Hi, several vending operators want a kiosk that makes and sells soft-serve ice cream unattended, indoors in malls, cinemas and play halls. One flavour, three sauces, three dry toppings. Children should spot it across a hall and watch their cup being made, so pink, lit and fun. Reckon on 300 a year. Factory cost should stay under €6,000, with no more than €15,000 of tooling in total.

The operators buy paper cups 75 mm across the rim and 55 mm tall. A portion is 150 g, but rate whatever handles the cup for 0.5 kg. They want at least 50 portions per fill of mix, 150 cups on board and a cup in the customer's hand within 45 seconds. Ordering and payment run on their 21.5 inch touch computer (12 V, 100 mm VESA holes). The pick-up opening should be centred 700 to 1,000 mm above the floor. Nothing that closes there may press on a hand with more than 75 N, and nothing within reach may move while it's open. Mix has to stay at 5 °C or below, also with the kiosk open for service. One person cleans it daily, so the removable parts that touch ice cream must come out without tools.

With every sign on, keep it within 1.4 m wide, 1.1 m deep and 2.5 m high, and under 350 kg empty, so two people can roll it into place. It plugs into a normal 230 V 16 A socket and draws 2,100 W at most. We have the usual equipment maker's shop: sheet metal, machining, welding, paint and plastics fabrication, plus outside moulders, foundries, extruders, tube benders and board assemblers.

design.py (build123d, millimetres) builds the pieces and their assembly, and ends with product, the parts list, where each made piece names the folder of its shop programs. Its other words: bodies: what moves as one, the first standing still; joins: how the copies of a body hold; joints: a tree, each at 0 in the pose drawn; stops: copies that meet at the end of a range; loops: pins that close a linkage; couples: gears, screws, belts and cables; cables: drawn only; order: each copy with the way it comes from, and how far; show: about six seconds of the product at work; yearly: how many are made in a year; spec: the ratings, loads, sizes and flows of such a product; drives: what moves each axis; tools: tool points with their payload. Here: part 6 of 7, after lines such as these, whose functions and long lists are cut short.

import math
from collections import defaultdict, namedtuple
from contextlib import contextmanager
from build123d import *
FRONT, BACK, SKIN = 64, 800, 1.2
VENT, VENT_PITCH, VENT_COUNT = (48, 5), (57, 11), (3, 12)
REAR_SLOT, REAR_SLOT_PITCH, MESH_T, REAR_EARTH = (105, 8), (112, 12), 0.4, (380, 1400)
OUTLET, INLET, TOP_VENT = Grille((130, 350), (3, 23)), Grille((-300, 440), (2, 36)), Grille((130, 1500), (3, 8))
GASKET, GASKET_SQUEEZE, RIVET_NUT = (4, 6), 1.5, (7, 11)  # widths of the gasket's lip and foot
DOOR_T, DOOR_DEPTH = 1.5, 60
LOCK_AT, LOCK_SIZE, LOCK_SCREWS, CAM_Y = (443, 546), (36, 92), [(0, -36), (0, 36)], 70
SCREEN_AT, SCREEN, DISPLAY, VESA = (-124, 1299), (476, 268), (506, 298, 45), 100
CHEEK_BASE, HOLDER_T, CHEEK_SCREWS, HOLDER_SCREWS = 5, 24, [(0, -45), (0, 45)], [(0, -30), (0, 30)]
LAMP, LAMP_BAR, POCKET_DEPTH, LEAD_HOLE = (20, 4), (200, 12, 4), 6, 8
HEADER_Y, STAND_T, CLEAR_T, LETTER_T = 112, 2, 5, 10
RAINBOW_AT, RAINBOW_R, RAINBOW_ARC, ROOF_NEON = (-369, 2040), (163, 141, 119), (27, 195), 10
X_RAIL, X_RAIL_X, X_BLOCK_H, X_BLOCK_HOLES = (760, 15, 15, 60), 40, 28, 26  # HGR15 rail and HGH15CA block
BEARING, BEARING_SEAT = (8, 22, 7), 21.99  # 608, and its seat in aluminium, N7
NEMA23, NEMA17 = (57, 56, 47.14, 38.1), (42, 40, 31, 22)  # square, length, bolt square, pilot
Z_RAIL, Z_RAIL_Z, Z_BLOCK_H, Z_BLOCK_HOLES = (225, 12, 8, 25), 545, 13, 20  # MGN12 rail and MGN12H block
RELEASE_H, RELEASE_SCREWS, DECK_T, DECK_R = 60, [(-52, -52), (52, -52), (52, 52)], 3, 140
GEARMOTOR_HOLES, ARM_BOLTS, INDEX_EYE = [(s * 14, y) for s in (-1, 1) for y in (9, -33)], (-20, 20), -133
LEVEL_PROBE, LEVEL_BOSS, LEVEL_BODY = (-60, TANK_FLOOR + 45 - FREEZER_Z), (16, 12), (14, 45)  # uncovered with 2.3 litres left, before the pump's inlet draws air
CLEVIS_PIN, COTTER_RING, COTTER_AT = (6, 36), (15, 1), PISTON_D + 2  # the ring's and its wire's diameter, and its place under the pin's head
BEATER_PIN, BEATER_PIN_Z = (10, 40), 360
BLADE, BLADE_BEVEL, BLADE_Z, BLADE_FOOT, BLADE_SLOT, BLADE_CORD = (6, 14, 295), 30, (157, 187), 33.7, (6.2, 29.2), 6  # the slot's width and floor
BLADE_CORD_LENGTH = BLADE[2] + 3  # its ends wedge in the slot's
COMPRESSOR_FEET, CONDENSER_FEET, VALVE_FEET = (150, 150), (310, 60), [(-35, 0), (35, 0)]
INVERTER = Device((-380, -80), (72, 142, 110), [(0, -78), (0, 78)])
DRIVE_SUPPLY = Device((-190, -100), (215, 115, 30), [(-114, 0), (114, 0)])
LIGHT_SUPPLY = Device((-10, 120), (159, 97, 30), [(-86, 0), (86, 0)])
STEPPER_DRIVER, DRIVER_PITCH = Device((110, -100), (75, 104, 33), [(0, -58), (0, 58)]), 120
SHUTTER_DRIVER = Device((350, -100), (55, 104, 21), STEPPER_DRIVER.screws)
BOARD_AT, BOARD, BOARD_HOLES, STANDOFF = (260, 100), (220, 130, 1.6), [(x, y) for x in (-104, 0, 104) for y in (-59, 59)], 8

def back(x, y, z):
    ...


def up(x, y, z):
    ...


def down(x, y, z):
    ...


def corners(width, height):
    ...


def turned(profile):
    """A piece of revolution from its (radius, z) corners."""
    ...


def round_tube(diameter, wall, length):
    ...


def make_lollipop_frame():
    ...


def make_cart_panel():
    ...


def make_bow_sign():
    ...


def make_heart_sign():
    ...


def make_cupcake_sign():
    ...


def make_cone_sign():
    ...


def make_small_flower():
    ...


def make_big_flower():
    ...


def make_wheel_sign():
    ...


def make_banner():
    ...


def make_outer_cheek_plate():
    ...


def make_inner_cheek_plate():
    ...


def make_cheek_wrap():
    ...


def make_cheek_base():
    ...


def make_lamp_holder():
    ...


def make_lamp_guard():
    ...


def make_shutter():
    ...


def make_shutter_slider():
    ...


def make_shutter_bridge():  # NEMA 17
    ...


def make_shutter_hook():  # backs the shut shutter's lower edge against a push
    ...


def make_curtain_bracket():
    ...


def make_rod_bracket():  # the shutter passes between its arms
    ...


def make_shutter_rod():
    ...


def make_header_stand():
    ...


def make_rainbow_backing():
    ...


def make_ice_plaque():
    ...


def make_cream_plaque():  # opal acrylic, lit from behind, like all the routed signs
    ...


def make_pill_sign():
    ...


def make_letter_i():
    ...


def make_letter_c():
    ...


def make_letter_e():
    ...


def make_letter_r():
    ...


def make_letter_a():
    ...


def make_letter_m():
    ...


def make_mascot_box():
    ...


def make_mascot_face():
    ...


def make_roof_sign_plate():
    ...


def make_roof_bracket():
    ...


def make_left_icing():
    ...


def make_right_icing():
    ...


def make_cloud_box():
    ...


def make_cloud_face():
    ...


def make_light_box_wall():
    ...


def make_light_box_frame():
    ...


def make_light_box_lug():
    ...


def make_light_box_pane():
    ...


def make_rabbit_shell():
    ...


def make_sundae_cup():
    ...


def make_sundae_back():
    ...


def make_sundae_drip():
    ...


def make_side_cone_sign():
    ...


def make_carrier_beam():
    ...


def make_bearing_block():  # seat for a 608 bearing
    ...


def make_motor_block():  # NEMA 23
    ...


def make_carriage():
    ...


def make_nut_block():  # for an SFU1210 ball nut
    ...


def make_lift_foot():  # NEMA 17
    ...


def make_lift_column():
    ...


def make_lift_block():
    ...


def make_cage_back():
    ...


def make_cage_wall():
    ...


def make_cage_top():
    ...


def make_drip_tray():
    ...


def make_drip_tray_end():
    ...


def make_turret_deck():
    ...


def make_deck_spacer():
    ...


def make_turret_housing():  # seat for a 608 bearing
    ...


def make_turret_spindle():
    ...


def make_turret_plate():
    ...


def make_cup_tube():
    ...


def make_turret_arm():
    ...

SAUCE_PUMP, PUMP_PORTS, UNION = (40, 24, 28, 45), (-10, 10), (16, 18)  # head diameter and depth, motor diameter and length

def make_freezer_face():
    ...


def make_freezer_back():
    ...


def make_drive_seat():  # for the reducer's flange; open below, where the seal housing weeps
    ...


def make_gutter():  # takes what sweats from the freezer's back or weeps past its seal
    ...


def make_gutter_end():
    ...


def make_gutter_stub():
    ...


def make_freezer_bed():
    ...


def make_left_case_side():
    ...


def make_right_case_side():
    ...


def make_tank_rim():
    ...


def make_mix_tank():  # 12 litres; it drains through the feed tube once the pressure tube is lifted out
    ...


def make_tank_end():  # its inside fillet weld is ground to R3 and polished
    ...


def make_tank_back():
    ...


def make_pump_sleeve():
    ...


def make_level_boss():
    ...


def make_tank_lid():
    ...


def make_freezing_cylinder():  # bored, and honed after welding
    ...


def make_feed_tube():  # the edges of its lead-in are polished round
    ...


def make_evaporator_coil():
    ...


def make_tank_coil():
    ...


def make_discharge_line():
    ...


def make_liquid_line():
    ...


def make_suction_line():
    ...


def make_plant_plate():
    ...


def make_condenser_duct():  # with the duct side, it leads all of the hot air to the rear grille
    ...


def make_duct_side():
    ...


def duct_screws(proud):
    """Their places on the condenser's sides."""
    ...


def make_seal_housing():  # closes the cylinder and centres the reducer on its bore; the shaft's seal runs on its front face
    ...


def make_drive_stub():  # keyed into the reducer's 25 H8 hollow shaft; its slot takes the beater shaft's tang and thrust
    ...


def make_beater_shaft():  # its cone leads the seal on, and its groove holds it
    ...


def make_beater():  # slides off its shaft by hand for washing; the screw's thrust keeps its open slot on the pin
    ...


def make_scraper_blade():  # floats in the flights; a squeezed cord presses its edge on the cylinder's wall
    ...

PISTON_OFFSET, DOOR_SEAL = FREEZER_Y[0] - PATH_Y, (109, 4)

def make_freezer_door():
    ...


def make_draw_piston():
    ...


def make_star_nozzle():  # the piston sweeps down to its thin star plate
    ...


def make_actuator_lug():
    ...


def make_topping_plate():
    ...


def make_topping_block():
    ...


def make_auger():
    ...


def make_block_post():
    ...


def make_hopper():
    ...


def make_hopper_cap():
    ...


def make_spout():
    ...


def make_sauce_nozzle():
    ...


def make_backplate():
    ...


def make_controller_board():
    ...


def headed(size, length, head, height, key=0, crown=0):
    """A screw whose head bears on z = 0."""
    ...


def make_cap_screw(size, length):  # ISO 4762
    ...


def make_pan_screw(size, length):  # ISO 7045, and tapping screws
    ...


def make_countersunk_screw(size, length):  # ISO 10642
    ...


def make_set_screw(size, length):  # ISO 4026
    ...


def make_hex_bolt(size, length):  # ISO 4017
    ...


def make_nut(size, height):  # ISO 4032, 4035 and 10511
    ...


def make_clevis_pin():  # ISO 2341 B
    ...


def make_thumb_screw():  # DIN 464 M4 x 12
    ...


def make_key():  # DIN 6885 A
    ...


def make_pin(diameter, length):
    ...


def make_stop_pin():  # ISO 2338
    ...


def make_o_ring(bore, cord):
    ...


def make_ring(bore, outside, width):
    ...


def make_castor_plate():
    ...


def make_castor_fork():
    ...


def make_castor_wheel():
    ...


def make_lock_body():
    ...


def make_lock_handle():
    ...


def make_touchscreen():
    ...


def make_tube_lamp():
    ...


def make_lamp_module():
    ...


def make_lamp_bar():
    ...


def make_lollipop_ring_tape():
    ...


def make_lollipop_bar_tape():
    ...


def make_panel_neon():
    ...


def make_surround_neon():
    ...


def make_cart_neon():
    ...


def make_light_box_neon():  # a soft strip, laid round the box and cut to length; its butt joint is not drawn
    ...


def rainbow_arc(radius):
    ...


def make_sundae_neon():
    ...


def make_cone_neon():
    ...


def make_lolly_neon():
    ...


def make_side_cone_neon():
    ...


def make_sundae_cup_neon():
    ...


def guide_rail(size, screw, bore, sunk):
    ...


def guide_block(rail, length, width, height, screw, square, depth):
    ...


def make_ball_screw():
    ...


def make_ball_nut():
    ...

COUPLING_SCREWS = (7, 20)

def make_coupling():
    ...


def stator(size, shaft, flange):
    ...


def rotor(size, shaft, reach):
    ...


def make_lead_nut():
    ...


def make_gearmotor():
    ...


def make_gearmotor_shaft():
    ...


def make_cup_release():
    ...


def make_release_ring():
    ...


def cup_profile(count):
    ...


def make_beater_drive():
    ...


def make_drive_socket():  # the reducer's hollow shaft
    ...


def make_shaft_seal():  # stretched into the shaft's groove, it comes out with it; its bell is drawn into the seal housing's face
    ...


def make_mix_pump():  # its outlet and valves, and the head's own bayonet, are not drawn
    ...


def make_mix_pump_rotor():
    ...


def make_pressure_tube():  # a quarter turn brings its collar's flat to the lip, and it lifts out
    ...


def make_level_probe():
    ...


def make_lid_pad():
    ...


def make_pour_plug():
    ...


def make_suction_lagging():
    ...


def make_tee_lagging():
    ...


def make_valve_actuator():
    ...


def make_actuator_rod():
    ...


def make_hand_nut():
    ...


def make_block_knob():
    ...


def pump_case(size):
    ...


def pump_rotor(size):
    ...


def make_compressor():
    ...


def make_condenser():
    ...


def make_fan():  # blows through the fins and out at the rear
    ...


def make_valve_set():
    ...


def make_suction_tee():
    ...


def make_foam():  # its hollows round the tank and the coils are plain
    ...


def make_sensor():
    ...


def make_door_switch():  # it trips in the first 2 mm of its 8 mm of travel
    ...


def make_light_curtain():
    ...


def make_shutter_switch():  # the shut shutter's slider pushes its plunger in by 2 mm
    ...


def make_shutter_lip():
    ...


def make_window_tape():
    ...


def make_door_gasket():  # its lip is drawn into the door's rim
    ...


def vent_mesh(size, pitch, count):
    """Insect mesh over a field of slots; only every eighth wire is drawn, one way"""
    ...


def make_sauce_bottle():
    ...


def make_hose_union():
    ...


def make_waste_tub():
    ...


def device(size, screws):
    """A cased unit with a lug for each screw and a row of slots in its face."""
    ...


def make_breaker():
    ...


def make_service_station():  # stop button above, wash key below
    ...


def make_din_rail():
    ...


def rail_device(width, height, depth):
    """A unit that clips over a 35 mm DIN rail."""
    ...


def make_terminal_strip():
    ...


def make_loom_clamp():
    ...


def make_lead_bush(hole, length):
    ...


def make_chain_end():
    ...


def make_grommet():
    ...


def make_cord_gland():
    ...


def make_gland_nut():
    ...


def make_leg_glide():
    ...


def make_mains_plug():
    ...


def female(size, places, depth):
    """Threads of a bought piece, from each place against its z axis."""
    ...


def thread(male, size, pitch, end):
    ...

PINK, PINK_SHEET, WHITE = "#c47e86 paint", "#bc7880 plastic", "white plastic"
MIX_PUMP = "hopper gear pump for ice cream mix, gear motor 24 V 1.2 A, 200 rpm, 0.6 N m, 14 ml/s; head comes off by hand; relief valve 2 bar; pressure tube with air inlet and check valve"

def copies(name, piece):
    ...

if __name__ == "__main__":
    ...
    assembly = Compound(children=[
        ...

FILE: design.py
        *copies("Lollipop frame", make_lollipop_frame()),  # Lollipop frame
        *copies("Cart panel", make_cart_panel()),  # Cart panel
        *copies("Bow sign", make_bow_sign()),  # Bow sign
        *copies("Heart sign", make_heart_sign()),  # Heart sign
        *copies("Cupcake sign", make_cupcake_sign()),  # Cupcake sign
        *copies("Cone sign", make_cone_sign()),  # Cone sign
        *copies("Small flower", make_small_flower()),  # Small flower
        *copies("Big flower", make_big_flower()),  # Big flower
        *copies("Wheel sign", make_wheel_sign()),  # Wheel sign
        *copies("Banner", make_banner()),  # Banner
        *copies("Outer cheek plate", make_outer_cheek_plate()),  # Outer cheek plate
        *copies("Inner cheek plate", make_inner_cheek_plate()),  # Inner cheek plate
        *copies("Cheek wrap", make_cheek_wrap()),  # Cheek wrap
        *copies("Cheek base", make_cheek_base()),  # Cheek base
        *copies("Lamp holder", make_lamp_holder()),  # Lamp holder
        *copies("Lamp guard", make_lamp_guard()),  # Lamp guard
        *copies("Shutter", make_shutter()),  # Shutter
        *copies("Shutter slider", make_shutter_slider()),  # Shutter slider
        *copies("Shutter bridge", make_shutter_bridge()),  # Shutter bridge
        *copies("Shutter hook", make_shutter_hook()),  # Shutter hook
        *copies("Curtain bracket", make_curtain_bracket()),  # Curtain bracket
        *copies("Rod bracket", make_rod_bracket()),  # Rod bracket
        *copies("Shutter rod", make_shutter_rod()),  # Shutter rod
        *copies("Header stand", make_header_stand()),  # Header stand
        *copies("Rainbow backing", make_rainbow_backing()),  # Rainbow backing
        *copies("Ice plaque", make_ice_plaque()),  # Ice plaque
        *copies("Cream plaque", make_cream_plaque()),  # Cream plaque
        *copies("Pill sign", make_pill_sign()),  # Pill sign
        *copies("Letter I", make_letter_i()),  # Letter I
        *copies("Letter C", make_letter_c()),  # Letter C
        *copies("Yellow letter C", make_letter_c()),  # Yellow letter C
        *copies("Letter E", make_letter_e()),  # Letter E
        *copies("Blue letter E", make_letter_e()),  # Blue letter E
        *copies("Letter R", make_letter_r()),  # Letter R
        *copies("Letter A", make_letter_a()),  # Letter A
        *copies("Letter M", make_letter_m()),  # Letter M
        *copies("Mascot box", make_mascot_box()),  # Mascot box
        *copies("Mascot face", make_mascot_face()),  # Mascot face
        *copies("Roof sign plate", make_roof_sign_plate()),  # Roof sign plate
        *copies("Roof bracket", make_roof_bracket()),  # Roof bracket
        *copies("Left icing", make_left_icing()),  # Left icing
        *copies("Right icing", make_right_icing()),  # Right icing
        *copies("Cloud box", make_cloud_box()),  # Cloud box
        *copies("Cloud face", make_cloud_face()),  # Cloud face
        *copies("Light box wall", make_light_box_wall()),  # Light box wall
        *copies("Light box frame", make_light_box_frame()),  # Light box frame
        *copies("Light box lug", make_light_box_lug()),  # Light box lug
        *copies("Light box pane", make_light_box_pane()),  # Light box pane
        *copies("Rabbit shell", make_rabbit_shell()),  # Rabbit shell
        *copies("Sundae cup", make_sundae_cup()),  # Sundae cup
        *copies("Sundae back", make_sundae_back()),  # Sundae back
        *copies("Sundae drip", make_sundae_drip()),  # Sundae drip
        *copies("Side cone sign", make_side_cone_sign()),  # Side cone sign
        *copies("Carrier beam", make_carrier_beam()),  # Carrier beam
        *copies("Bearing block", make_bearing_block()),  # Bearing block
        *copies("Motor block", make_motor_block()),  # Motor block
        *copies("Carriage", make_carriage()),  # Carriage
        *copies("Nut block", make_nut_block()),  # Nut block
        *copies("Lift foot", make_lift_foot()),  # Lift foot
        *copies("Lift column", make_lift_column()),  # Lift column
        *copies("Lift block", make_lift_block()),  # Lift block
        *copies("Cage back", make_cage_back()),  # Cage back
        *copies("Cage wall", make_cage_wall()),  # Cage wall
        *copies("Cage top", make_cage_top()),  # Cage top
        *copies("Drip tray", make_drip_tray()),  # Drip tray
        *copies("Drip tray end", make_drip_tray_end()),  # Drip tray end
        *copies("Turret deck", make_turret_deck()),  # Turret deck
        *copies("Deck spacer", make_deck_spacer()),  # Deck spacer
        *copies("Turret housing", make_turret_housing()),  # Turret housing
        *copies("Turret spindle", make_turret_spindle()),  # Turret spindle
        *copies("Turret plate", make_turret_plate()),  # Turret plate
        *copies("Cup tube", make_cup_tube()),  # Cup tube
        *copies("Turret arm", make_turret_arm()),  # Turret arm
        *copies("Freezer face", make_freezer_face()),  # Freezer face
        *copies("Freezer back", make_freezer_back()),  # Freezer back
        *copies("Drive seat", make_drive_seat()),  # Drive seat
        *copies("Gutter", make_gutter()),  # Gutter
        *copies("Gutter end", make_gutter_end()),  # Gutter end
        *copies("Gutter stub", make_gutter_stub()),  # Gutter stub
        *copies("Freezer bed", make_freezer_bed()),  # Freezer bed
        *copies("Left case side", make_left_case_side()),  # Left case side
        *copies("Right case side", make_right_case_side()),  # Right case side
        *copies("Tank rim", make_tank_rim()),  # Tank rim
        *copies("Mix tank", make_mix_tank()),  # Mix tank
        *copies("Tank end", make_tank_end()),  # Tank end
        *copies("Tank back", make_tank_back()),  # Tank back
        *copies("Pump sleeve", make_pump_sleeve()),  # Pump sleeve
        *copies("Level boss", make_level_boss()),  # Level boss
        *copies("Tank lid", make_tank_lid()),  # Tank lid
        *copies("Freezing cylinder", make_freezing_cylinder()),  # Freezing cylinder
        *copies("Feed tube", make_feed_tube()),  # Feed tube
        *copies("Evaporator coil", make_evaporator_coil()),  # Evaporator coil
        *copies("Tank coil", make_tank_coil()),  # Tank coil
        *copies("Discharge line", make_discharge_line()),  # Discharge line
        *copies("Liquid line", make_liquid_line()),  # Liquid line
        *copies("Suction line", make_suction_line()),  # Suction line
        *copies("Plant plate", make_plant_plate()),  # Plant plate
        *copies("Condenser duct", make_condenser_duct()),  # Condenser duct
        *copies("Duct side", make_duct_side()),  # Duct side
        *copies("Seal housing", make_seal_housing()),  # Seal housing
        *copies("Drive stub", make_drive_stub()),  # Drive stub
        *copies("Beater shaft", make_beater_shaft()),  # Beater shaft
        *copies("Beater", make_beater()),  # Beater
        *copies("Scraper blade", make_scraper_blade()),  # Scraper blade
        *copies("Freezer door", make_freezer_door()),  # Freezer door
        *copies("Draw piston", make_draw_piston()),  # Draw piston
        *copies("Star nozzle", make_star_nozzle()),  # Star nozzle
        *copies("Actuator lug", make_actuator_lug()),  # Actuator lug
        *copies("Topping plate", make_topping_plate()),  # Topping plate
        *copies("Topping block", make_topping_block()),  # Topping block
        *copies("Auger", make_auger()),  # Auger
        *copies("Block post", make_block_post()),  # Block post
        *copies("Hopper", make_hopper()),  # Hopper
        *copies("Hopper cap", make_hopper_cap()),  # Hopper cap
        *copies("Spout", make_spout()),  # Spout
        *copies("Sauce nozzle", make_sauce_nozzle()),  # Sauce nozzle
        *copies("Backplate", make_backplate()),  # Backplate
        *copies("Controller board", make_controller_board()),  # Controller board
        *copies("Screw M3x8", make_pan_screw(3, 8)),  # Screw M3x8
        *copies("Screw M3x10", make_pan_screw(3, 10)),  # Screw M3x10
        *copies("Screw M3x16", make_pan_screw(3, 16)),  # Screw M3x16
        *copies("Screw M3x20", make_pan_screw(3, 20)),  # Screw M3x20
        *copies("Screw M4x6", make_pan_screw(4, 6)),  # Screw M4x6
        *copies("Screw M4x8", make_pan_screw(4, 8)),  # Screw M4x8
        *copies("Screw M4x10", make_pan_screw(4, 10)),  # Screw M4x10
        *copies("Screw M4x12", make_pan_screw(4, 12)),  # Screw M4x12
        *copies("Screw M4x16", make_pan_screw(4, 16)),  # Screw M4x16
        *copies("Screw M5x8", make_pan_screw(5, 8)),  # Screw M5x8
        *copies("Security screw", headed(5, 12, 9.5, 2.75, key=3, crown=2)),  # Security screw
        *copies("Thumb screw", make_thumb_screw()),  # Thumb screw
        *copies("Tapping screw", make_pan_screw(4.2, 9.5)),  # Tapping screw
        *copies("Long tapping screw", make_pan_screw(4.2, 32)),  # Long tapping screw
        *copies("Cap screw M3x8", make_cap_screw(3, 8)),  # Cap screw M3x8
        *copies("Cap screw M3x10", make_cap_screw(3, 10)),  # Cap screw M3x10
        *copies("Cap screw M3x12", make_cap_screw(3, 12)),  # Cap screw M3x12
        *copies("Cap screw M4x14", make_cap_screw(4, 14)),  # Cap screw M4x14
        *copies("Cap screw M4x16", make_cap_screw(4, 16)),  # Cap screw M4x16
        *copies("Cap screw M5x16", make_cap_screw(5, 16)),  # Cap screw M5x16
        *copies("Cap screw M5x20", make_cap_screw(5, 20)),  # Cap screw M5x20
        *copies("Cap screw M5x75", make_cap_screw(5, 75)),  # Cap screw M5x75
        *copies("Cap screw M6x12", make_cap_screw(6, 12)),  # Cap screw M6x12
        *copies("Cap screw M6x16", make_cap_screw(6, 16)),  # Cap screw M6x16
        *copies("Cap screw M6x30", make_cap_screw(6, 30)),  # Cap screw M6x30
        *copies("Cap screw M6x45", make_cap_screw(6, 45)),  # Cap screw M6x45
        *copies("Cap screw M6x50", make_cap_screw(6, 50)),  # Cap screw M6x50
        *copies("Countersunk screw M4x12", make_countersunk_screw(4, 12)),  # Countersunk screw M4x12
        *copies("Set screw M4x5", make_set_screw(4, 5)),  # Set screw M4x5
        *copies("Set screw M4x8", make_set_screw(4, 8)),  # Set screw M4x8
        *copies("Bolt M6x12", make_hex_bolt(6, 12)),  # Bolt M6x12
        *copies("Stay washer", round_tube(18, 5.8, 1.6)),  # Stay washer
        *copies("Pin washer", make_ring(4.3, 12, 1)),  # Pin washer
        *copies("Stub washer", make_ring(8.4, 32, 3)),  # Stub washer
        *copies("Washer M8", round_tube(16, 3.8, 1.6)),  # Washer M8
        *copies("Bolt M8x16", make_hex_bolt(8, 16)),  # Bolt M8x16
        *copies("Bolt M8x20", make_hex_bolt(8, 20)),  # Bolt M8x20
        *copies("Door stud", make_hex_bolt(8, 50)),  # Door stud
        *copies("Nut M4", make_nut(4, 3.2)),  # Nut M4
        *copies("Nut M5", make_nut(5, 4.7)),  # Nut M5
        *copies("Nut M6", make_nut(6, 5.2)),  # Nut M6
        *copies("Lock nut M6", make_nut(6, 7)),  # Lock nut M6
        *copies("Clevis pin", make_clevis_pin()),  # Clevis pin
        *copies("Cotter ring", make_o_ring(COTTER_RING[0] - COTTER_RING[1], COTTER_RING[1])),  # Cotter ring
        *copies("Rivet nut", make_ring(5, RIVET_NUT[0] + 0.06, RIVET_NUT[1])),  # Rivet nut
        *copies("Sensor nut", make_nut(8, 4)),  # Sensor nut
        *copies("Beater pin", make_pin(BEATER_PIN[0] + 0.02, BEATER_PIN[1])),  # Beater pin
        *copies("Stop pin", make_stop_pin()),  # Stop pin
        *copies("Key", make_key()),  # Key
        *copies("Earth weld stud", turned([(0, 0), (3.25, 0), (3.25, 0.8), (2.5, 0.8), (2.5, 12), (0, 12)])),  # Earth weld stud
        *copies("Earth stud", make_pin(5, 12)),  # Earth stud
        *copies("Standoff", make_ring(3, 4.2, STANDOFF)),  # Standoff
        *copies("Bearing outer ring", make_ring(12.6, BEARING[1], BEARING[2])),  # Bearing outer ring
        *copies("Bearing inner ring", make_ring(BEARING[0], 12.5, BEARING[2])),  # Bearing inner ring
        *copies("Door seal", make_o_ring(*DOOR_SEAL)),  # Door seal
        *copies("Piston seal", make_o_ring(25, 3)),  # Piston seal
        *copies("Pump seal", make_o_ring(45, 3)),  # Pump seal
        *copies("Tube seal", make_o_ring(15, 2)),  # Tube seal
        *copies("Shaft seal", make_shaft_seal()),  # Shaft seal
        *copies("Blade cord", make_pin(BLADE_CORD, BLADE_CORD_LENGTH)),  # Blade cord
        *copies("Shutter lip", make_shutter_lip()),  # Shutter lip
        *copies("Door gasket", make_door_gasket()),  # Door gasket
        *copies("Window tape", make_window_tape()),  # Window tape
        *copies("Side mesh", vent_mesh(VENT, VENT_PITCH, VENT_COUNT)),  # Side mesh
        *copies("Outlet mesh", vent_mesh(REAR_SLOT, REAR_SLOT_PITCH, OUTLET.count)),  # Outlet mesh
        *copies("Inlet mesh", vent_mesh(REAR_SLOT, REAR_SLOT_PITCH, INLET.count)),  # Inlet mesh
        *copies("Top mesh", vent_mesh(REAR_SLOT, REAR_SLOT_PITCH, TOP_VENT.count)),  # Top mesh
        *copies("Hinge bush", make_ring(8, 10, 8)),  # Hinge bush
        *copies("Leg glide", make_leg_glide()),  # Leg glide
        *copies("Buffer", make_pin(16, 15)),  # Buffer
        *copies("Castor plate", make_castor_plate()),  # Castor plate
        *copies("Castor fork", make_castor_fork()),  # Castor fork
        *copies("Castor wheel", make_castor_wheel()),  # Castor wheel
        *copies("Lock body", make_lock_body()),  # Lock body
        *copies("Lock handle", make_lock_handle()),  # Lock handle
        *copies("Touchscreen", make_touchscreen()),  # Touchscreen
        *copies("Tube lamp", make_tube_lamp()),  # Tube lamp
        *copies("Lamp module", make_lamp_module()),  # Lamp module
        *copies("Lamp bar", make_lamp_bar()),  # Lamp bar
        *copies("Lollipop ring tape", make_lollipop_ring_tape()),  # Lollipop ring tape
        *copies("Lollipop bar tape", make_lollipop_bar_tape()),  # Lollipop bar tape
        *copies("Panel neon", make_panel_neon()),  # Panel neon
        *copies("Surround neon", make_surround_neon()),  # Surround neon
        *copies("Cart neon", make_cart_neon()),  # Cart neon
        *copies("Light box neon", make_light_box_neon()),  # Light box neon
        *copies("Outer rainbow neon", rainbow_arc(RAINBOW_R[0])),  # Outer rainbow neon
        *copies("Middle rainbow neon", rainbow_arc(RAINBOW_R[1])),  # Middle rainbow neon
        *copies("Inner rainbow neon", rainbow_arc(RAINBOW_R[2])),  # Inner rainbow neon
        *copies("Sundae neon", make_sundae_neon()),  # Sundae neon
        *copies("Cone neon", make_cone_neon()),  # Cone neon
        *copies("Lolly neon", make_lolly_neon()),  # Lolly neon
        *copies("Side cone neon", make_side_cone_neon()),  # Side cone neon
        *copies("Sundae cup neon", make_sundae_cup_neon()),  # Sundae cup neon
        *copies("X rail", guide_rail(X_RAIL, 4, 7.5, 5.3)),  # X rail
        *copies("X guide block", guide_block(X_RAIL, 61, 34, X_BLOCK_H, 4, X_BLOCK_HOLES, 5)),  # X guide block
        *copies("Z rail", guide_rail(Z_RAIL, 3, 6, 4.5)),  # Z rail

        *copies("Z guide block", guide_block(Z_RAIL, 45, 27, Z_BLOCK_H, 3, Z_BLOCK_HOLES, 4)),  # Z guide block
        *copies("Ball screw", make_ball_screw()),  # Ball screw
        *copies("Ball nut", make_ball_nut()),  # Ball nut
        *copies("Coupling", make_coupling()),  # Coupling
        *copies("X motor", stator(NEMA23, 6.35, 5)),  # X motor
        *copies("X rotor", rotor(NEMA23, 6.35, 21)),  # X rotor
        *copies("Lift motor", stator(NEMA17, 8, 0)),  # Lift motor
        *copies("Lift screw", rotor(NEMA17, 8, 240)),  # Lift screw
        *copies("Lift nut", make_lead_nut()),  # Lift nut
        *copies("Shutter motor", stator(NEMA17, 8, 0)),  # Shutter motor
        *copies("Shutter screw", rotor(NEMA17, 8, 255)),  # Shutter screw
        *copies("Shutter nut", make_lead_nut()),  # Shutter nut
        *copies("Turret motor", make_gearmotor()),  # Turret motor
        *copies("Turret motor shaft", make_gearmotor_shaft()),  # Turret motor shaft
        *copies("Auger motor", make_gearmotor()),  # Auger motor
        *copies("Auger motor shaft", make_gearmotor_shaft()),  # Auger motor shaft
        *copies("Cup release", make_cup_release()),  # Cup release
        *copies("Release ring", make_release_ring()),  # Release ring
        *copies("Cup", turned(cup_profile(1))),  # Cup
        *copies("Cup stack", turned(cup_profile(5))),  # Cup stack
        *copies("Beater drive", make_beater_drive()),  # Beater drive
        *copies("Drive socket", make_drive_socket()),  # Drive socket
        *copies("Valve actuator", make_valve_actuator()),  # Valve actuator
        *copies("Actuator rod", make_actuator_rod()),  # Actuator rod
        *copies("Hand nut", make_hand_nut()),  # Hand nut
        *copies("Block knob", make_block_knob()),  # Block knob
        *copies("Mix pump", make_mix_pump()),  # Mix pump
        *copies("Mix pump rotor", make_mix_pump_rotor()),  # Mix pump rotor
        *copies("Pressure tube", make_pressure_tube()),  # Pressure tube
        *copies("Sauce pump", pump_case(SAUCE_PUMP)),  # Sauce pump
        *copies("Sauce pump rotor", pump_rotor(SAUCE_PUMP)),  # Sauce pump rotor
        *copies("Sauce bottle", make_sauce_bottle()),  # Sauce bottle
        *copies("Waste tub", make_waste_tub()),  # Waste tub
        *copies("Compressor", make_compressor()),  # Compressor
        *copies("Condenser", make_condenser()),  # Condenser
        *copies("Fan", make_fan()),  # Fan
        *copies("Valve set", make_valve_set()),  # Valve set
        *copies("Suction tee", make_suction_tee()),  # Suction tee
        *copies("Foam", make_foam()),  # Foam
        *copies("Lid pad", make_lid_pad()),  # Lid pad
        *copies("Pour plug", make_pour_plug()),  # Pour plug
        *copies("Suction lagging", make_suction_lagging()),  # Suction lagging
        *copies("Tee lagging", make_tee_lagging()),  # Tee lagging
        *copies("Sensor", make_sensor()),  # Sensor
        *copies("Light sensor", make_sensor()),  # Light sensor
        *copies("Probe", make_pin(6, 80)),  # Probe
        *copies("Level probe", make_level_probe()),  # Level probe
        *copies("Door switch", make_door_switch()),  # Door switch
        *copies("Shutter switch", make_shutter_switch()),  # Shutter switch
        *copies("Light curtain", make_light_curtain()),  # Light curtain
        *copies("Service station", make_service_station()),  # Service station
        *copies("Inverter", device(*INVERTER[1:])),  # Inverter
        *copies("Drive supply", device(*DRIVE_SUPPLY[1:])),  # Drive supply
        *copies("Light supply", device(*LIGHT_SUPPLY[1:])),  # Light supply
        *copies("Stepper driver", device(*STEPPER_DRIVER[1:])),  # Stepper driver
        *copies("Shutter driver", device(*SHUTTER_DRIVER[1:])),  # Shutter driver
        *copies("DIN rail", make_din_rail()),  # DIN rail
        *copies("Breaker", make_breaker()),  # Breaker
        *copies("Contactor", rail_device(45, 78, 86)),  # Contactor
        *copies("Safety relay", rail_device(24, 80, 70)),  # Safety relay
        *copies("Carrier relay", rail_device(18, 80, 70)),  # Carrier relay
        *copies("Fuse block", rail_device(32, 60, 52)),  # Fuse block
        *copies("Terminal block", rail_device(110, 60, 52)),  # Terminal block
        *copies("Terminal strip", make_terminal_strip()),  # Terminal strip
        *copies("Sensor hub", make_terminal_strip()),  # Sensor hub
        *copies("Loom clamp", make_loom_clamp()),  # Loom clamp
        *copies("Lead bush", make_lead_bush(LEAD_HOLE, SKIN)),  # Lead bush
        *copies("Small lead bush", make_lead_bush(5, SKIN)),  # Small lead bush
        *copies("Long lead bush", make_lead_bush(LEAD_HOLE, STAND_T + CLEAR_T)),  # Long lead bush
        *copies("Large lead bush", make_lead_bush(12, DOOR_T + CHEEK_BASE)),  # Large lead bush
        *copies("Chain end", make_chain_end()),  # Chain end
        *copies("Hose union", make_hose_union()),  # Hose union
        *copies("Grommet", make_grommet()),  # Grommet
        *copies("Cord gland", make_cord_gland()),  # Cord gland
        *copies("Gland nut", make_gland_nut()),  # Gland nut
        *copies("Mains plug", make_mains_plug()),  # Mains plug
    ])

product = {
    "name": "Automatic ice cream vending kiosk",
    "yearly": 300,
    "pieces": {
        "Left side": dict(folder="left_side", material="steel DC01", finish=PINK),
        "Right side": dict(folder="right_side", material="steel DC01", finish=PINK),
        "Floor pan": dict(folder="floor_pan", material="steel DC01", finish=PINK),
        "Roof": dict(folder="roof", material="steel DC01", finish=PINK),
        "Rear panel": dict(folder="rear_panel", material="steel DC01", finish=PINK),
        "Base bar": dict(folder="base_bar", material="mild steel S235", finish=PINK),
        "Front sill": dict(folder="front_sill", material="mild steel S235", finish=PINK),
        "Rear sill": dict(folder="rear_sill", material="mild steel S235", finish=PINK),
        "Front post": dict(folder="front_post", material="mild steel S235", finish=PINK),
        "Rear post": dict(folder="rear_post", material="mild steel S235", finish=PINK),
        "Cross tube": dict(folder="cross_tube", material="mild steel S235", finish=PINK),
        "Side rail": dict(folder="side_rail", material="mild steel S235", finish=PINK),
        "Crush sleeve": dict(folder="crush_sleeve", material="mild steel S235", finish=PINK),
        "Turret rail": dict(folder="turret_rail", material="mild steel S235", finish=PINK),
        "Carrier bearer": dict(folder="carrier_bearer", material="mild steel S235", finish=PINK),
        "Freezer bearer": dict(folder="freezer_bearer", material="mild steel S235", finish=PINK),
        "Upright": dict(folder="upright", material="mild steel S235", finish=PINK),
        "Panel tube": dict(folder="panel_tube", material="mild steel S235", finish=PINK),
        "Chamber wall": dict(folder="chamber_wall", material="steel DC01", finish=PINK),
        "Cup shelf": dict(folder="cup_shelf", material="steel DC01", finish=PINK),
        "Tray arm": dict(folder="tray_arm", material="mild steel S235", finish=PINK),
        "Bottle rack": dict(folder="bottle_rack", material="steel DC01", finish=PINK),
        "Chain trough": dict(folder="chain_trough", material="steel DC01", finish=PINK),
        "Service panel": dict(folder="service_panel", material="steel DC01", finish=PINK),
        "Frame hinge leaf": dict(folder="frame_hinge_leaf", material="mild steel S235", finish=PINK),
        "Hinge pin": dict(folder="hinge_pin", material="mild steel S235", finish="steel"),
        "Hinge washer": dict(folder="hinge_washer", material="phosphor bronze", finish="bronze"),
        "Lock keeper": dict(folder="lock_keeper", material="mild steel S235", finish=PINK),
        "Stay stud": dict(folder="stay_stud", material="mild steel S235", finish=PINK),
        "Door stay": dict(folder="door_stay", material="mild steel S235", finish="zinc steel"),
        "Door face": dict(folder="door_face", material="steel DC01", finish=PINK),
        "Door side": dict(folder="door_side", material="steel DC01", finish=PINK),
        "Door top": dict(folder="door_top", material="steel DC01", finish=PINK),
        "Door bottom": dict(folder="door_bottom", material="steel DC01", finish=PINK),
        "Door leg": dict(folder="door_leg", material="mild steel S235", finish=PINK),
        "Door stiffener": dict(folder="door_stiffener", material="mild steel S235", finish=PINK),
        "Door hinge leaf": dict(folder="door_hinge_leaf", material="mild steel S235", finish=PINK),
        "Hatch collar": dict(folder="hatch_collar", material="steel DC01", finish=PINK),
        "Window": dict(folder="window", material="acrylic", finish="clear"),
        "Window rail": dict(folder="window_rail", material="mild steel S235", finish=PINK),
        "Window strip": dict(folder="window_strip", material="galvanised steel DX51D", finish="zinc steel"),
        "Lock cam": dict(folder="lock_cam", material="mild steel S235", finish="zinc steel"),
        "Screen panel": dict(folder="screen_panel", material="acrylic", finish=PINK_SHEET),
        "Screen surround": dict(folder="screen_surround", material="acrylic", finish=PINK_SHEET),
        "Screen strap": dict(folder="screen_strap", material="galvanised steel DX51D", finish="zinc steel"),
        "Lollipop frame": dict(folder="lollipop_frame", material="acrylic", finish=WHITE),
        "Cart panel": dict(folder="cart_panel", material="acrylic", finish="#a8285e plastic"),
        "Bow sign": dict(folder="bow_sign", material="acrylic", finish="#fff0a0 plastic"),
        "Heart sign": dict(folder="heart_sign", material="acrylic", finish="#b4b8ff plastic"),
        "Cupcake sign": dict(folder="cupcake_sign", material="acrylic", finish="#ffb8e6 plastic"),
        "Cone sign": dict(folder="cone_sign", material="acrylic", finish="#f6e83c plastic"),
        "Small flower": dict(folder="small_flower", material="acrylic", finish="#ffb0c8 plastic"),
        "Big flower": dict(folder="big_flower", material="acrylic", finish="#f878e0 plastic"),
        "Wheel sign": dict(folder="wheel_sign", material="acrylic", finish="#ffcc30 plastic"),
        "Banner": dict(folder="banner", material="acrylic", finish="#e0cc30 plastic"),
        "Outer cheek plate": dict(folder="outer_cheek_plate", material="steel DC01", finish=PINK),
        "Inner cheek plate": dict(folder="inner_cheek_plate", material="steel DC01", finish=PINK),
        "Cheek wrap": dict(folder="cheek_wrap", material="steel DC01", finish=PINK),
        "Cheek base": dict(folder="cheek_base", material="mild steel S235", finish=PINK),
        "Lamp holder": dict(folder="lamp_holder", material="acetal (POM)", finish=WHITE),
        "Lamp guard": dict(folder="lamp_guard", material="acrylic", finish="clear"),
        "Shutter": dict(folder="shutter", material="acrylic", finish="clear"),
        "Shutter slider": dict(folder="shutter_slider", material="acetal (POM)", finish=WHITE),
        "Shutter bridge": dict(folder="shutter_bridge", material="mild steel S235", finish=PINK),
        "Shutter hook": dict(folder="shutter_hook", material="mild steel S235", finish=PINK),
        "Curtain bracket": dict(folder="curtain_bracket", material="mild steel S235", finish=PINK),
        "Rod bracket": dict(folder="rod_bracket", material="mild steel S235", finish=PINK),
        "Shutter rod": dict(folder="shutter_rod", material="stainless steel 303", finish="stainless steel"),
        "Header stand": dict(folder="header_stand", material="steel DC01", finish=PINK),
        "Rainbow backing": dict(folder="rainbow_backing", material="acrylic", finish="clear"),
        "Ice plaque": dict(folder="ice_plaque", material="acrylic", finish="#f0d050 plastic"),
        "Cream plaque": dict(folder="cream_plaque", material="acrylic", finish="#f0d050 plastic"),
        "Pill sign": dict(folder="pill_sign", material="acrylic", finish="#ffa8f0 plastic"),
        "Letter I": dict(folder="letter_i", material="acrylic", finish="#f890d8 plastic"),
        "Letter C": dict(folder="letter_c", material="acrylic", finish=WHITE),
        "Yellow letter C": dict(folder="letter_c", material="acrylic", finish="#f4e640 plastic"),
        "Letter E": dict(folder="letter_e", material="acrylic", finish=WHITE),
        "Blue letter E": dict(folder="letter_e", material="acrylic", finish="#60c0f4 plastic"),
        "Letter R": dict(folder="letter_r", material="acrylic", finish=WHITE),
        "Letter A": dict(folder="letter_a", material="acrylic", finish=WHITE),
        "Letter M": dict(folder="letter_m", material="acrylic", finish=WHITE),
        "Mascot box": dict(folder="mascot_box", material="ABS", finish="#281830 plastic"),
        "Mascot face": dict(folder="mascot_face", material="acrylic", finish="#e8b8f4 plastic"),
        "Roof sign plate": dict(folder="roof_sign_plate", material="acrylic", finish="clear"),
        "Roof bracket": dict(folder="roof_bracket", material="steel DC01", finish=PINK),
        "Left icing": dict(folder="left_icing", material="acrylic", finish="#ecd0ec plastic"),
        "Right icing": dict(folder="right_icing", material="acrylic", finish="#ecd0ec plastic"),
        "Cloud box": dict(folder="cloud_box", material="acrylic", finish="#201820 plastic"),
        "Cloud face": dict(folder="cloud_face", material="acrylic", finish="#ffa8ec plastic"),
        "Light box wall": dict(folder="light_box_wall", material="steel DC01", finish=PINK),
        "Light box frame": dict(folder="light_box_frame", material="steel DC01", finish=PINK),
        "Light box lug": dict(folder="light_box_lug", material="mild steel S235", finish=PINK),
        "Light box pane": dict(folder="light_box_pane", material="acrylic", finish="#f048b8 plastic"),
        "Rabbit shell": dict(folder="rabbit_shell", material="acrylic", finish="#e8dcf0 plastic"),
        "Sundae cup": dict(folder="sundae_cup", material="acrylic", finish="clear"),
        "Sundae back": dict(folder="sundae_back", material="acrylic", finish="#c8dcec plastic"),
        "Sundae drip": dict(folder="sundae_drip", material="acrylic", finish="#dcc4e8 plastic"),
        "Side cone sign": dict(folder="side_cone_sign", material="acrylic", finish="#f6e83c plastic"),
        "Carrier beam": dict(folder="carrier_beam", material="aluminium 6061-T6", finish="aluminium"),
        "Bearing block": dict(folder="bearing_block", material="aluminium 6061-T6", finish="aluminium"),
        "Motor block": dict(folder="motor_block", material="aluminium 6061-T6", finish="aluminium"),
        "Carriage": dict(folder="carriage", material="aluminium 6061-T6", finish="aluminium"),
        "Nut block": dict(folder="nut_block", material="aluminium 6061-T6", finish="aluminium"),
        "Lift foot": dict(folder="lift_foot", material="aluminium 6061-T6", finish="aluminium"),
        "Lift column": dict(folder="lift_column", material="aluminium 6061-T6", finish="black anodised aluminium"),
        "Lift block": dict(folder="lift_block", material="aluminium 6061-T6", finish="aluminium"),
        "Cage back": dict(folder="cage_back", material="aluminium 5052-H32", finish=PINK),
        "Cage wall": dict(folder="cage_wall", material="aluminium 5052-H32", finish=PINK),
        "Cage top": dict(folder="cage_top", material="aluminium 5052-H32", finish=PINK),
        "Drip tray": dict(folder="drip_tray", material="stainless steel 304", finish="stainless steel"),
        "Drip tray end": dict(folder="drip_tray_end", material="stainless steel 304", finish="stainless steel"),
        "Turret deck": dict(folder="turret_deck", material="stainless steel 304", finish="stainless steel"),
        "Deck spacer": dict(folder="deck_spacer", material="stainless steel 304", finish="stainless steel"),
        "Turret housing": dict(folder="turret_housing", material="aluminium 6061-T6", finish="aluminium"),
        "Turret spindle": dict(folder="turret_spindle", material="aluminium 6061-T6", finish="aluminium"),
        "Turret plate": dict(folder="turret_plate", material="acrylic", finish="black plastic"),
        "Cup tube": dict(folder="cup_tube", material="acrylic", finish="clear"),
        "Turret arm": dict(folder="turret_arm", material="mild steel S235", finish="zinc steel"),
        "Freezer face": dict(folder="freezer_face", material="stainless steel 304", finish="stainless steel"),
        "Freezer back": dict(folder="freezer_back", material="stainless steel 304", finish="stainless steel"),
        "Drive seat": dict(folder="drive_seat", material="stainless steel 304", finish="stainless steel"),
        "Gutter": dict(folder="gutter", material="stainless steel 304", finish="stainless steel"),
        "Gutter end": dict(folder="gutter_end", material="stainless steel 304", finish="stainless steel"),
        "Gutter stub": dict(folder="gutter_stub", material="stainless steel 304", finish="stainless steel"),
        "Freezer bed": dict(folder="freezer_bed", material="stainless steel 304", finish="stainless steel"),
        "Left case side": dict(folder="left_case_side", material="stainless steel 304", finish="stainless steel"),
        "Right case side": dict(folder="right_case_side", material="stainless steel 304", finish="stainless steel"),
        "Tank rim": dict(folder="tank_rim", material="stainless steel 304", finish="stainless steel"),
        "Mix tank": dict(folder="mix_tank", material="stainless steel 304", finish="stainless steel"),
        "Tank end": dict(folder="tank_end", material="stainless steel 304", finish="stainless steel"),
        "Tank back": dict(folder="tank_back", material="stainless steel 304", finish="stainless steel"),
        "Pump sleeve": dict(folder="pump_sleeve", material="stainless steel 304", finish="stainless steel"),
        "Level boss": dict(folder="level_boss", material="stainless steel 304", finish="stainless steel"),
        "Tank lid": dict(folder="tank_lid", material="stainless steel 304", finish="stainless steel"),
        "Freezing cylinder": dict(folder="freezing_cylinder", material="stainless steel 304", finish="stainless steel"),
        "Feed tube": dict(folder="feed_tube", material="stainless steel 304", finish="stainless steel"),
        "Evaporator coil": dict(folder="evaporator_coil", material="copper", finish="copper"),
        "Tank coil": dict(folder="tank_coil", material="copper", finish="copper"),
        "Discharge line": dict(folder="discharge_line", material="copper", finish="copper"),
        "Liquid line": dict(folder="liquid_line", material="copper", finish="copper"),
        "Suction line": dict(folder="suction_line", material="copper", finish="copper"),
        "Plant plate": dict(folder="plant_plate", material="galvanised steel DX51D", finish="zinc steel"),
        "Condenser duct": dict(folder="condenser_duct", material="galvanised steel DX51D", finish="zinc steel"),
        "Duct side": dict(folder="duct_side", material="galvanised steel DX51D", finish="zinc steel"),
        "Seal housing": dict(folder="seal_housing", material="stainless steel 304", finish="stainless steel"),
        "Drive stub": dict(folder="drive_stub", material="stainless steel 304", finish="stainless steel"),
        "Beater shaft": dict(folder="beater_shaft", material="stainless steel 304", finish="stainless steel"),
        "Beater": dict(folder="beater", material="acetal (POM)", finish=WHITE),
        "Scraper blade": dict(folder="scraper_blade", material="acetal (POM)", finish=WHITE),
        "Freezer door": dict(folder="freezer_door", material="copolyester", finish="clear"),
        "Draw piston": dict(folder="draw_piston", material="acetal (POM)", finish=WHITE),
        "Star nozzle": dict(folder="star_nozzle", material="acetal (POM)", finish=WHITE),
        "Actuator lug": dict(folder="actuator_lug", material="stainless steel 304", finish="stainless steel"),
        "Topping plate": dict(folder="topping_plate", material="stainless steel 304", finish="stainless steel"),
        "Topping block": dict(folder="topping_block", material="acrylic", finish=WHITE),
        "Auger": dict(folder="auger", material="acetal (POM)", finish=WHITE),
        "Block post": dict(folder="block_post", material="stainless steel 303", finish="stainless steel"),
        "Hopper": dict(folder="hopper", material="acrylic", finish="clear"),
        "Hopper cap": dict(folder="hopper_cap", material="acetal (POM)", finish=WHITE),
        "Spout": dict(folder="spout", material="acrylic", finish="clear"),
        "Sauce nozzle": dict(folder="sauce_nozzle", material="stainless steel 304", finish="stainless steel"),
        "Backplate": dict(folder="backplate", material="galvanised steel DX51D", finish="zinc steel"),
        "Controller board": dict(folder="controller_board", material="FR4", finish="green plastic"),
        "Screw M3x8": dict(bought="ISO7045 M3x8"),
        "Screw M3x10": dict(bought="ISO7045 M3x10"),
        "Screw M3x16": dict(bought="ISO7045 M3x16"),
        "Screw M3x20": dict(bought="ISO7045 M3x20"),
        "Screw M4x6": dict(bought="ISO7045 M4x6"),
        "Screw M4x8": dict(bought="ISO7045 M4x8"),
        "Screw M4x10": dict(bought="ISO7045 M4x10"),
        "Screw M4x12": dict(bought="ISO7045 M4x12"),
        "Screw M4x16": dict(bought="ISO7045 M4x16"),
        "Screw M5x8": dict(bought="ISO7045 M5x8"),
        "Security screw": dict(bought="button head security screw M5 x 12, hexagon with pin", finish="stainless steel", material="stainless steel 304", threads=thread(True, 5, 0.8, -12)),
        "Thumb screw": dict(bought="knurled thumb screw DIN 464 M4 x 12", finish="stainless steel", material="stainless steel 304", threads=thread(True, 4, 0.7, -12)),
        "Tapping screw": dict(bought="TAPPING 4.2x9.5"),
        "Long tapping screw": dict(bought="TAPPING 4.2x32"),
        "Cap screw M3x8": dict(bought="ISO4762 M3x8"),
        "Cap screw M3x10": dict(bought="ISO4762 M3x10"),
        "Cap screw M3x12": dict(bought="ISO4762 M3x12"),
        "Cap screw M4x14": dict(bought="ISO4762 M4x14"),
        "Cap screw M4x16": dict(bought="ISO4762 M4x16"),
        "Cap screw M5x16": dict(bought="ISO4762 M5x16"),
        "Cap screw M5x20": dict(bought="ISO4762 M5x20"),
        "Cap screw M5x75": dict(bought="ISO4762 M5x75"),
        "Cap screw M6x12": dict(bought="ISO4762 M6x12"),
        "Cap screw M6x16": dict(bought="ISO4762 M6x16"),
        "Cap screw M6x30": dict(bought="ISO4762 M6x30"),
        "Cap screw M6x45": dict(bought="ISO4762 M6x45"),
        "Cap screw M6x50": dict(bought="ISO4762 M6x50"),
        "Countersunk screw M4x12": dict(bought="ISO10642 M4x12"),
        "Set screw M4x5": dict(bought="ISO4026 M4x5"),
        "Set screw M4x8": dict(bought="ISO4026 M4x8"),
        "Bolt M6x12": dict(bought="ISO4017 M6x12"),
        "Stay washer": dict(bought="wide washer ISO 7093 M6", finish="zinc steel", material="mild steel S235"),
        "Pin washer": dict(bought="wide washer ISO 7093 M4", finish="zinc steel", material="mild steel S235"),
        "Stub washer": dict(bought="shaft end washer 8.4 x 32 x 3", finish="zinc steel", material="mild steel S235"),
        "Washer M8": dict(bought="ISO7089 M8"),
        "Bolt M8x16": dict(bought="ISO4017 M8x16"),
        "Bolt M8x20": dict(bought="ISO4017 M8x20"),
        "Door stud": dict(bought="ISO4017 M8x50", material="stainless steel 304"),
        "Nut M4": dict(bought="ISO4032 M4"),
        "Nut M5": dict(bought="ISO4032 M5"),
        "Nut M6": dict(bought="ISO4032 M6"),
        "Lock nut M6": dict(bought="ISO7040 M6"),
        "Clevis pin": dict(bought="clevis pin ISO 2341 B 6 x 36", material="stainless steel 304", finish="stainless steel", grams=9),
        "Cotter ring": dict(bought="ring cotter 15 x 1", material="stainless steel 304", finish="stainless steel", grams=0.3),
        "Rivet nut": dict(bought="knurled rivet nut M5, flush head", finish="zinc steel", material="mild steel S235", threads=thread(False, 5, 0.8, RIVET_NUT[1])),
        "Sensor nut": dict(bought="ISO4035 M8x1"),
        "Beater pin": dict(bought="dowel pin ISO 2338 10 m6 x 40", finish="stainless steel", material="stainless steel 304"),
        "Stop pin": dict(bought="dowel pin ISO 2338 6 m6 x 24", finish="stainless steel", material="stainless steel 304"),
        "Key": dict(bought="parallel key DIN 6885 A 8 x 7 x 50", finish="steel", material="mild steel S235"),
        "Earth weld stud": dict(bought="weld stud ISO 13918 PT M5 x 12", finish="copper", material="mild steel S235", threads=thread(True, 5, 0.8, 12)),
        "Earth stud": dict(bought="STUD M5x12"),
        "Standoff": dict(bought="STANDOFF M3x8"),
        "Bearing outer ring": dict(bought="BEARING 608"),
        "Bearing inner ring": dict(bought="BEARING 608"),
        "Door seal": dict(bought="ORING 109x4", material="silicone", finish="white rubber"),
        "Piston seal": dict(bought="ORING 25x3", material="silicone", finish="white rubber"),
        "Pump seal": dict(bought="ORING 45x3", material="silicone", finish="white rubber"),
        "Tube seal": dict(bought="ORING 15x2", material="silicone", finish="white rubber"),
        "Shaft seal": dict(bought="bell seal for a 25 mm beater shaft, food grade", material="silicone", finish="white rubber"),
        "Blade cord": dict(bought="silicone sponge cord 6, closed cells with a skin, food grade", material="silicone", finish="white rubber"),
        "Shutter lip": dict(bought="EPDM edge profile 4 x 8, 40 Shore A, food grade", material="rubber EPDM", finish="white rubber"),
        "Door gasket": dict(bought="self-adhesive EPDM sponge door seal, 5.2 m", material="foam", finish="black rubber", grams=70),
        "Window tape": dict(bought="double-sided foam glazing tape 12 x 1", material="foam", finish="black rubber", grams=15),
        "Side mesh": dict(bought="stainless insect mesh, 1 mm openings, 170 x 129", material="stainless steel 304", finish="black paint"),
        "Outlet mesh": dict(bought="stainless insect mesh, 1 mm openings, 337 x 275", material="stainless steel 304", finish="black paint"),
        "Inlet mesh": dict(bought="stainless insect mesh, 1 mm openings, 225 x 431", material="stainless steel 304", finish="black paint"),
        "Top mesh": dict(bought="stainless insect mesh, 1 mm openings, 337 x 95", material="stainless steel 304", finish="black paint"),
        "Hinge bush": dict(bought="sintered bronze bush 8 x 10 x 8", material="sintered bronze"),
        "Leg glide": dict(bought="ribbed plug with glide for square tube 30 x 30 x 1.5", finish="black plastic", material="PA6", grams=10),
        "Buffer": dict(bought="self-adhesive rubber buffer 16 x 15", material="rubber", finish="black rubber"),
        "Castor plate": dict(bought="swivel castor 75 mm, 120 kg, with a pedal brake on wheel and swivel", finish="zinc steel", grams=330),
        "Castor fork": dict(bought="swivel castor 75 mm, 120 kg, with a pedal brake on wheel and swivel", finish="zinc steel", grams=260),
        "Castor wheel": dict(bought="swivel castor 75 mm, 120 kg, with a pedal brake on wheel and swivel", finish="dark grey plastic", grams=200),
        "Lock body": dict(bought="cabinet handle lock with key, quarter turn", finish="chrome", material="zinc", grams=260, threads=female(4, [down(x, y, 0) for x, y in LOCK_SCREWS], 9)),
        "Lock handle": dict(bought="cabinet handle lock with key, quarter turn", finish="chrome", material="zinc", grams=140, threads=female(5, [down(0, 0, -CAM_Y - 2.9)], 10)),
        "Touchscreen": dict(bought="21.5 inch open-frame touch computer 12 V 30 W with speakers and 4G, VESA 100", finish="#2c3430 plastic", grams=4200, threads=female(4, [down(x, y, -DISPLAY[2]) for x, y in corners(VESA, VESA)], 8)),
        "Tube lamp": dict(bought="LED tube 12 V 14 W, 28 x 870", finish="#fffff0 plastic", grams=180),
        "Lamp module": dict(bought="LED module 12 V 1 W, 20 round, self-adhesive", finish=WHITE, grams=3),
        "Lamp bar": dict(bought="LED bar 12 V 3 W, 200 x 12, self-adhesive", finish=WHITE, grams=14),
        "Lollipop ring tape": dict(bought="LED tape 12 V 4 W, 8 wide, side-bending", finish=WHITE, grams=25),
        "Lollipop bar tape": dict(bought="LED tape 12 V 3 W, 8 x 460", finish=WHITE, grams=15),
        "Panel neon": dict(bought="PVC LED neon strip 12 V 14 W, 6 x 12, 2.8 m", finish="#ffe4ec plastic", material="PVC", grams=230),
        "Surround neon": dict(bought="PVC LED neon strip 12 V 9 W, 6 x 12, 1.7 m", finish="#ffe4ec plastic", material="PVC", grams=140),
        "Cart neon": dict(bought="PVC LED neon strip 12 V 4 W, 10 x 12, 0.8 m", finish="#ffb838 plastic", material="PVC", grams=100),
        "Light box neon": dict(bought="PVC LED neon strip 12 V 10 W, 6 x 14, 2.1 m", finish="#ff8c28 plastic", material="PVC", grams=190),
        "Outer rainbow neon": dict(bought="PVC LED neon strip 12 V 3 W, 12 x 12, 0.48 m", finish="#ffc040 plastic", material="PVC", grams=70),
        "Middle rainbow neon": dict(bought="PVC LED neon strip 12 V 2 W, 12 x 12, 0.41 m", finish="#48f098 plastic", material="PVC", grams=60),
        "Inner rainbow neon": dict(bought="PVC LED neon strip 12 V 2 W, 12 x 12, 0.35 m", finish="#70e8f8 plastic", material="PVC", grams=50),
        "Sundae neon": dict(bought="PVC LED neon strip 12 V 5 W, 10 x 12, 1 m", finish="#58d8f8 plastic", material="PVC", grams=120),
        "Cone neon": dict(bought="PVC LED neon strip 12 V 4 W, 10 x 12, 0.8 m", finish="#ffb428 plastic", material="PVC", grams=95),
        "Lolly neon": dict(bought="PVC LED neon strip 12 V 4 W, 10 x 12, 0.8 m", finish="#ff60d8 plastic", material="PVC", grams=95),
        "Side cone neon": dict(bought="PVC LED neon strip 12 V 5 W, 10 x 12, 1.1 m", finish="#60e0f8 plastic", material="PVC", grams=130),
        "Sundae cup neon": dict(bought="PVC LED neon strip 12 V 4 W, 10 x 12, 0.8 m", finish="#60e0f8 plastic", material="PVC", grams=95),
        "X rail": dict(bought="linear ball guide HGR15 x 760 with HGH15CA block", finish="steel", grams=1100),
        "X guide block": dict(bought="linear ball guide HGR15 x 760 with HGH15CA block", finish="steel", grams=180, threads=female(4, [up(x, y, X_BLOCK_H) for x, y in corners(X_BLOCK_HOLES, X_BLOCK_HOLES)], 5)),
        "Z rail": dict(bought="linear ball guide MGN12 x 225 with MGN12H block", finish="steel", grams=145),
        "Z guide block": dict(bought="linear ball guide MGN12 x 225 with MGN12H block", finish="steel", grams=54, threads=female(3, [up(x, y, Z_BLOCK_H) for x, y in corners(Z_BLOCK_HOLES, Z_BLOCK_HOLES)], 4)),
        "Ball screw": dict(bought="ball screw SFU1210 x 830 with nut, ends machined", finish="steel", grams=700),
        "Ball nut": dict(bought="ball screw SFU1210 x 830 with nut, ends machined", finish="steel", grams=130),
        "Coupling": dict(bought="beam coupling 6.35 x 8, 20 x 25", finish="aluminium", grams=18, threads=female(4, [back(0, 10, z) for z in COUPLING_SCREWS], 6)),
        "X motor": dict(bought="stepper motor NEMA 23, 1.2 N m, 24 V 2.8 A", finish="black paint", grams=520),
        "X rotor": dict(bought="stepper motor NEMA 23, 1.2 N m, 24 V 2.8 A", finish="steel", grams=200),
        "Lift motor": dict(bought="stepper motor NEMA 17, 0.4 N m, 24 V 1.5 A, with lead screw Tr8x4 x 240 and nut", finish="black paint", grams=210, threads=female(3, [up(x, y, 0) for x, y in corners(NEMA17[2], NEMA17[2])], 4.5)),
        "Lift screw": dict(bought="stepper motor NEMA 17, 0.4 N m, 24 V 1.5 A, with lead screw Tr8x4 x 240 and nut", finish="steel", grams=160),
        "Lift nut": dict(bought="stepper motor NEMA 17, 0.4 N m, 24 V 1.5 A, with lead screw Tr8x4 x 240 and nut", finish="brass", grams=14),
        "Shutter motor": dict(bought="short stepper motor NEMA 17, 0.08 N m, 24 V 0.5 A, with power-off brake 0.25 N m, lead screw Tr8x8 x 255 and nut", finish="black paint", grams=210, threads=female(3, [up(x, y, 0) for x, y in corners(NEMA17[2], NEMA17[2])], 4.5)),
        "Shutter screw": dict(bought="short stepper motor NEMA 17, 0.08 N m, 24 V 0.5 A, with power-off brake 0.25 N m, lead screw Tr8x8 x 255 and nut", finish="steel", grams=180),
        "Shutter nut": dict(bought="short stepper motor NEMA 17, 0.08 N m, 24 V 0.5 A, with power-off brake 0.25 N m, lead screw Tr8x8 x 255 and nut", finish="brass", grams=14),
        "Turret motor": dict(bought="worm gear motor 24 V 0.6 A, 5 rpm, 3 N m", finish="steel", grams=340, threads=female(4, [up(x, y, 0) for x, y in GEARMOTOR_HOLES], 9)),
        "Turret motor shaft": dict(bought="worm gear motor 24 V 0.6 A, 5 rpm, 3 N m", finish="steel", grams=40),
        "Auger motor": dict(bought="worm gear motor 24 V 0.6 A, 45 rpm, 0.8 N m", finish="steel", grams=340, threads=female(4, [up(x, y, 0) for x, y in GEARMOTOR_HOLES], 9)),
        "Auger motor shaft": dict(bought="worm gear motor 24 V 0.6 A, 45 rpm, 0.8 N m", finish="steel", grams=40),
        "Cup release": dict(bought="automatic cup dropper for 75 mm cups, 24 V 0.5 A gear motor, 40 rpm, 1 N m, cam switch", finish="stainless steel", grams=900, threads=female(4, [down(x, y, 0) for x, y in RELEASE_SCREWS], 9)),
        "Release ring": dict(bought="automatic cup dropper for 75 mm cups, 24 V 0.5 A gear motor, 40 rpm, 1 N m, cam switch", finish=WHITE, grams=90),
        "Cup": dict(bought="paper cup 75 x 55", finish="#b8d0f0 plastic", material="card", grams=5, prop=True),
        "Cup stack": dict(bought="five paper cups 75 x 55", finish="#b8d0f0 plastic", material="card", grams=25, prop=True),
        "Beater drive": dict(bought="worm gear motor 0.75 kW 230 V three-phase, gearbox NMRV 050 with flange FC, 10:1, 140 rpm, 42 N m", finish="#2a6a78 paint", grams=13500),
        "Drive socket": dict(bought="worm gear motor 0.75 kW 230 V three-phase, gearbox NMRV 050 with flange FC, 10:1, 140 rpm, 42 N m", finish="steel", grams=560),
        "Valve actuator": dict(bought="linear actuator 24 V 1.5 A, 300 N, 30 stroke, 15 mm/s, limit switches", finish="aluminium", grams=750),
        "Actuator rod": dict(bought="linear actuator 24 V 1.5 A, 300 N, 30 stroke, 15 mm/s, limit switches", finish="stainless steel", grams=120),
        "Hand nut": dict(bought="star knob M8, 40", finish="black plastic", grams=25, threads=female(8, [down(0, 0, 0)], 20)),
        "Block knob": dict(bought="star knob with stud M6 x 14", finish="black plastic", grams=18, threads=thread(True, 6, 1, -14)),
        "Mix pump": dict(bought=MIX_PUMP, finish=WHITE, grams=900),
        "Mix pump rotor": dict(bought=MIX_PUMP, finish="stainless steel", grams=40),
        "Pressure tube": dict(bought=MIX_PUMP, finish=WHITE, material="acetal (POM)", grams=80),
        "Sauce pump": dict(bought="peristaltic pump with gear motor 24 V 0.4 A, 4 ml/s at 2 bar, 0.2 N m, with check valve and barbed unions for 10 x 13 hose", finish="#4878c8 plastic", grams=190),
        "Sauce pump rotor": dict(bought="peristaltic pump with gear motor 24 V 0.4 A, 4 ml/s at 2 bar, 0.2 N m, with check valve and barbed unions for 10 x 13 hose", finish="black plastic", grams=12),
        "Sauce bottle": dict(bought="sauce bottle 1 litre with a vented, self-closing hose coupling", finish="#f0e8d8 plastic", material="PP", grams=70),
        "Waste tub": dict(bought="tub 15 litres", finish=WHITE, material="PP", grams=560),
        "Compressor": dict(bought="hermetic compressor R404A 230 V 750 W with overload protector and rubber mounts", finish="black paint", material="copper", grams=22000, threads=female(6, [down(x, y, 0) for x, y in corners(*COMPRESSOR_FEET)], 12)),
        "Condenser": dict(bought="fin and copper tube condenser 5.4 m2 with fan motor 230 V 60 W, 1300 rpm", finish="zinc steel", material="copper", grams=9000, threads=female(6, [down(x, y, 0) for x, y in corners(*CONDENSER_FEET)], 12) + female(4, duct_screws(0), 10)),
        "Fan": dict(bought="fin and copper tube condenser 5.4 m2 with fan motor 230 V 60 W, 1300 rpm", finish="black plastic", grams=400),
        "Valve set": dict(bought="filter drier with two small solenoid valves 24 V 5 W and high-pressure switch", finish="brass", material="brass C260", grams=1100, threads=female(6, [down(x, y, 0) for x, y in VALVE_FEET], 12)),
        "Suction tee": dict(bought="copper tee 10 x 10 x 6", finish="copper", material="copper", grams=40),
        "Foam": dict(bought="two-part polyurethane resin, poured, foaming", finish="#f0e8c0 plastic", material="foam", grams=800),
        "Lid pad": dict(bought="self-adhesive closed-cell foam sheet 20, with a washable skin", finish="white plastic", material="foam", grams=60),
        "Pour plug": dict(bought="blind grommet 25", finish="white rubber", material="silicone", grams=2),
        "Suction lagging": dict(bought="closed-cell foam pipe insulation 10 x 9, slit, self-sealing", finish="black rubber", material="foam", grams=45),
        "Tee lagging": dict(bought="self-adhesive closed-cell foam insulating tape 50 x 3", finish="black rubber", material="foam", grams=5),
        "Sensor": dict(bought="inductive sensor M8 x 45, 24 V, 4 mm on all metals", finish="nickel", grams=25, threads=thread(True, 8, 1, -45)),
        "Light sensor": dict(bought="reflective infrared sensor M8 x 45, 24 V, narrow beam, range settable to 120 mm", finish="nickel", grams=25, threads=thread(True, 8, 1, -45)),
        "Probe": dict(bought="NTC temperature probe 6 x 80", finish="stainless steel", grams=12),
        "Level probe": dict(bought="conductive level switch M8 with sealing collar, 24 V, food grade", finish="stainless steel", grams=45, threads=thread(True, 8, 1.25, -LEVEL_BOSS[1])),
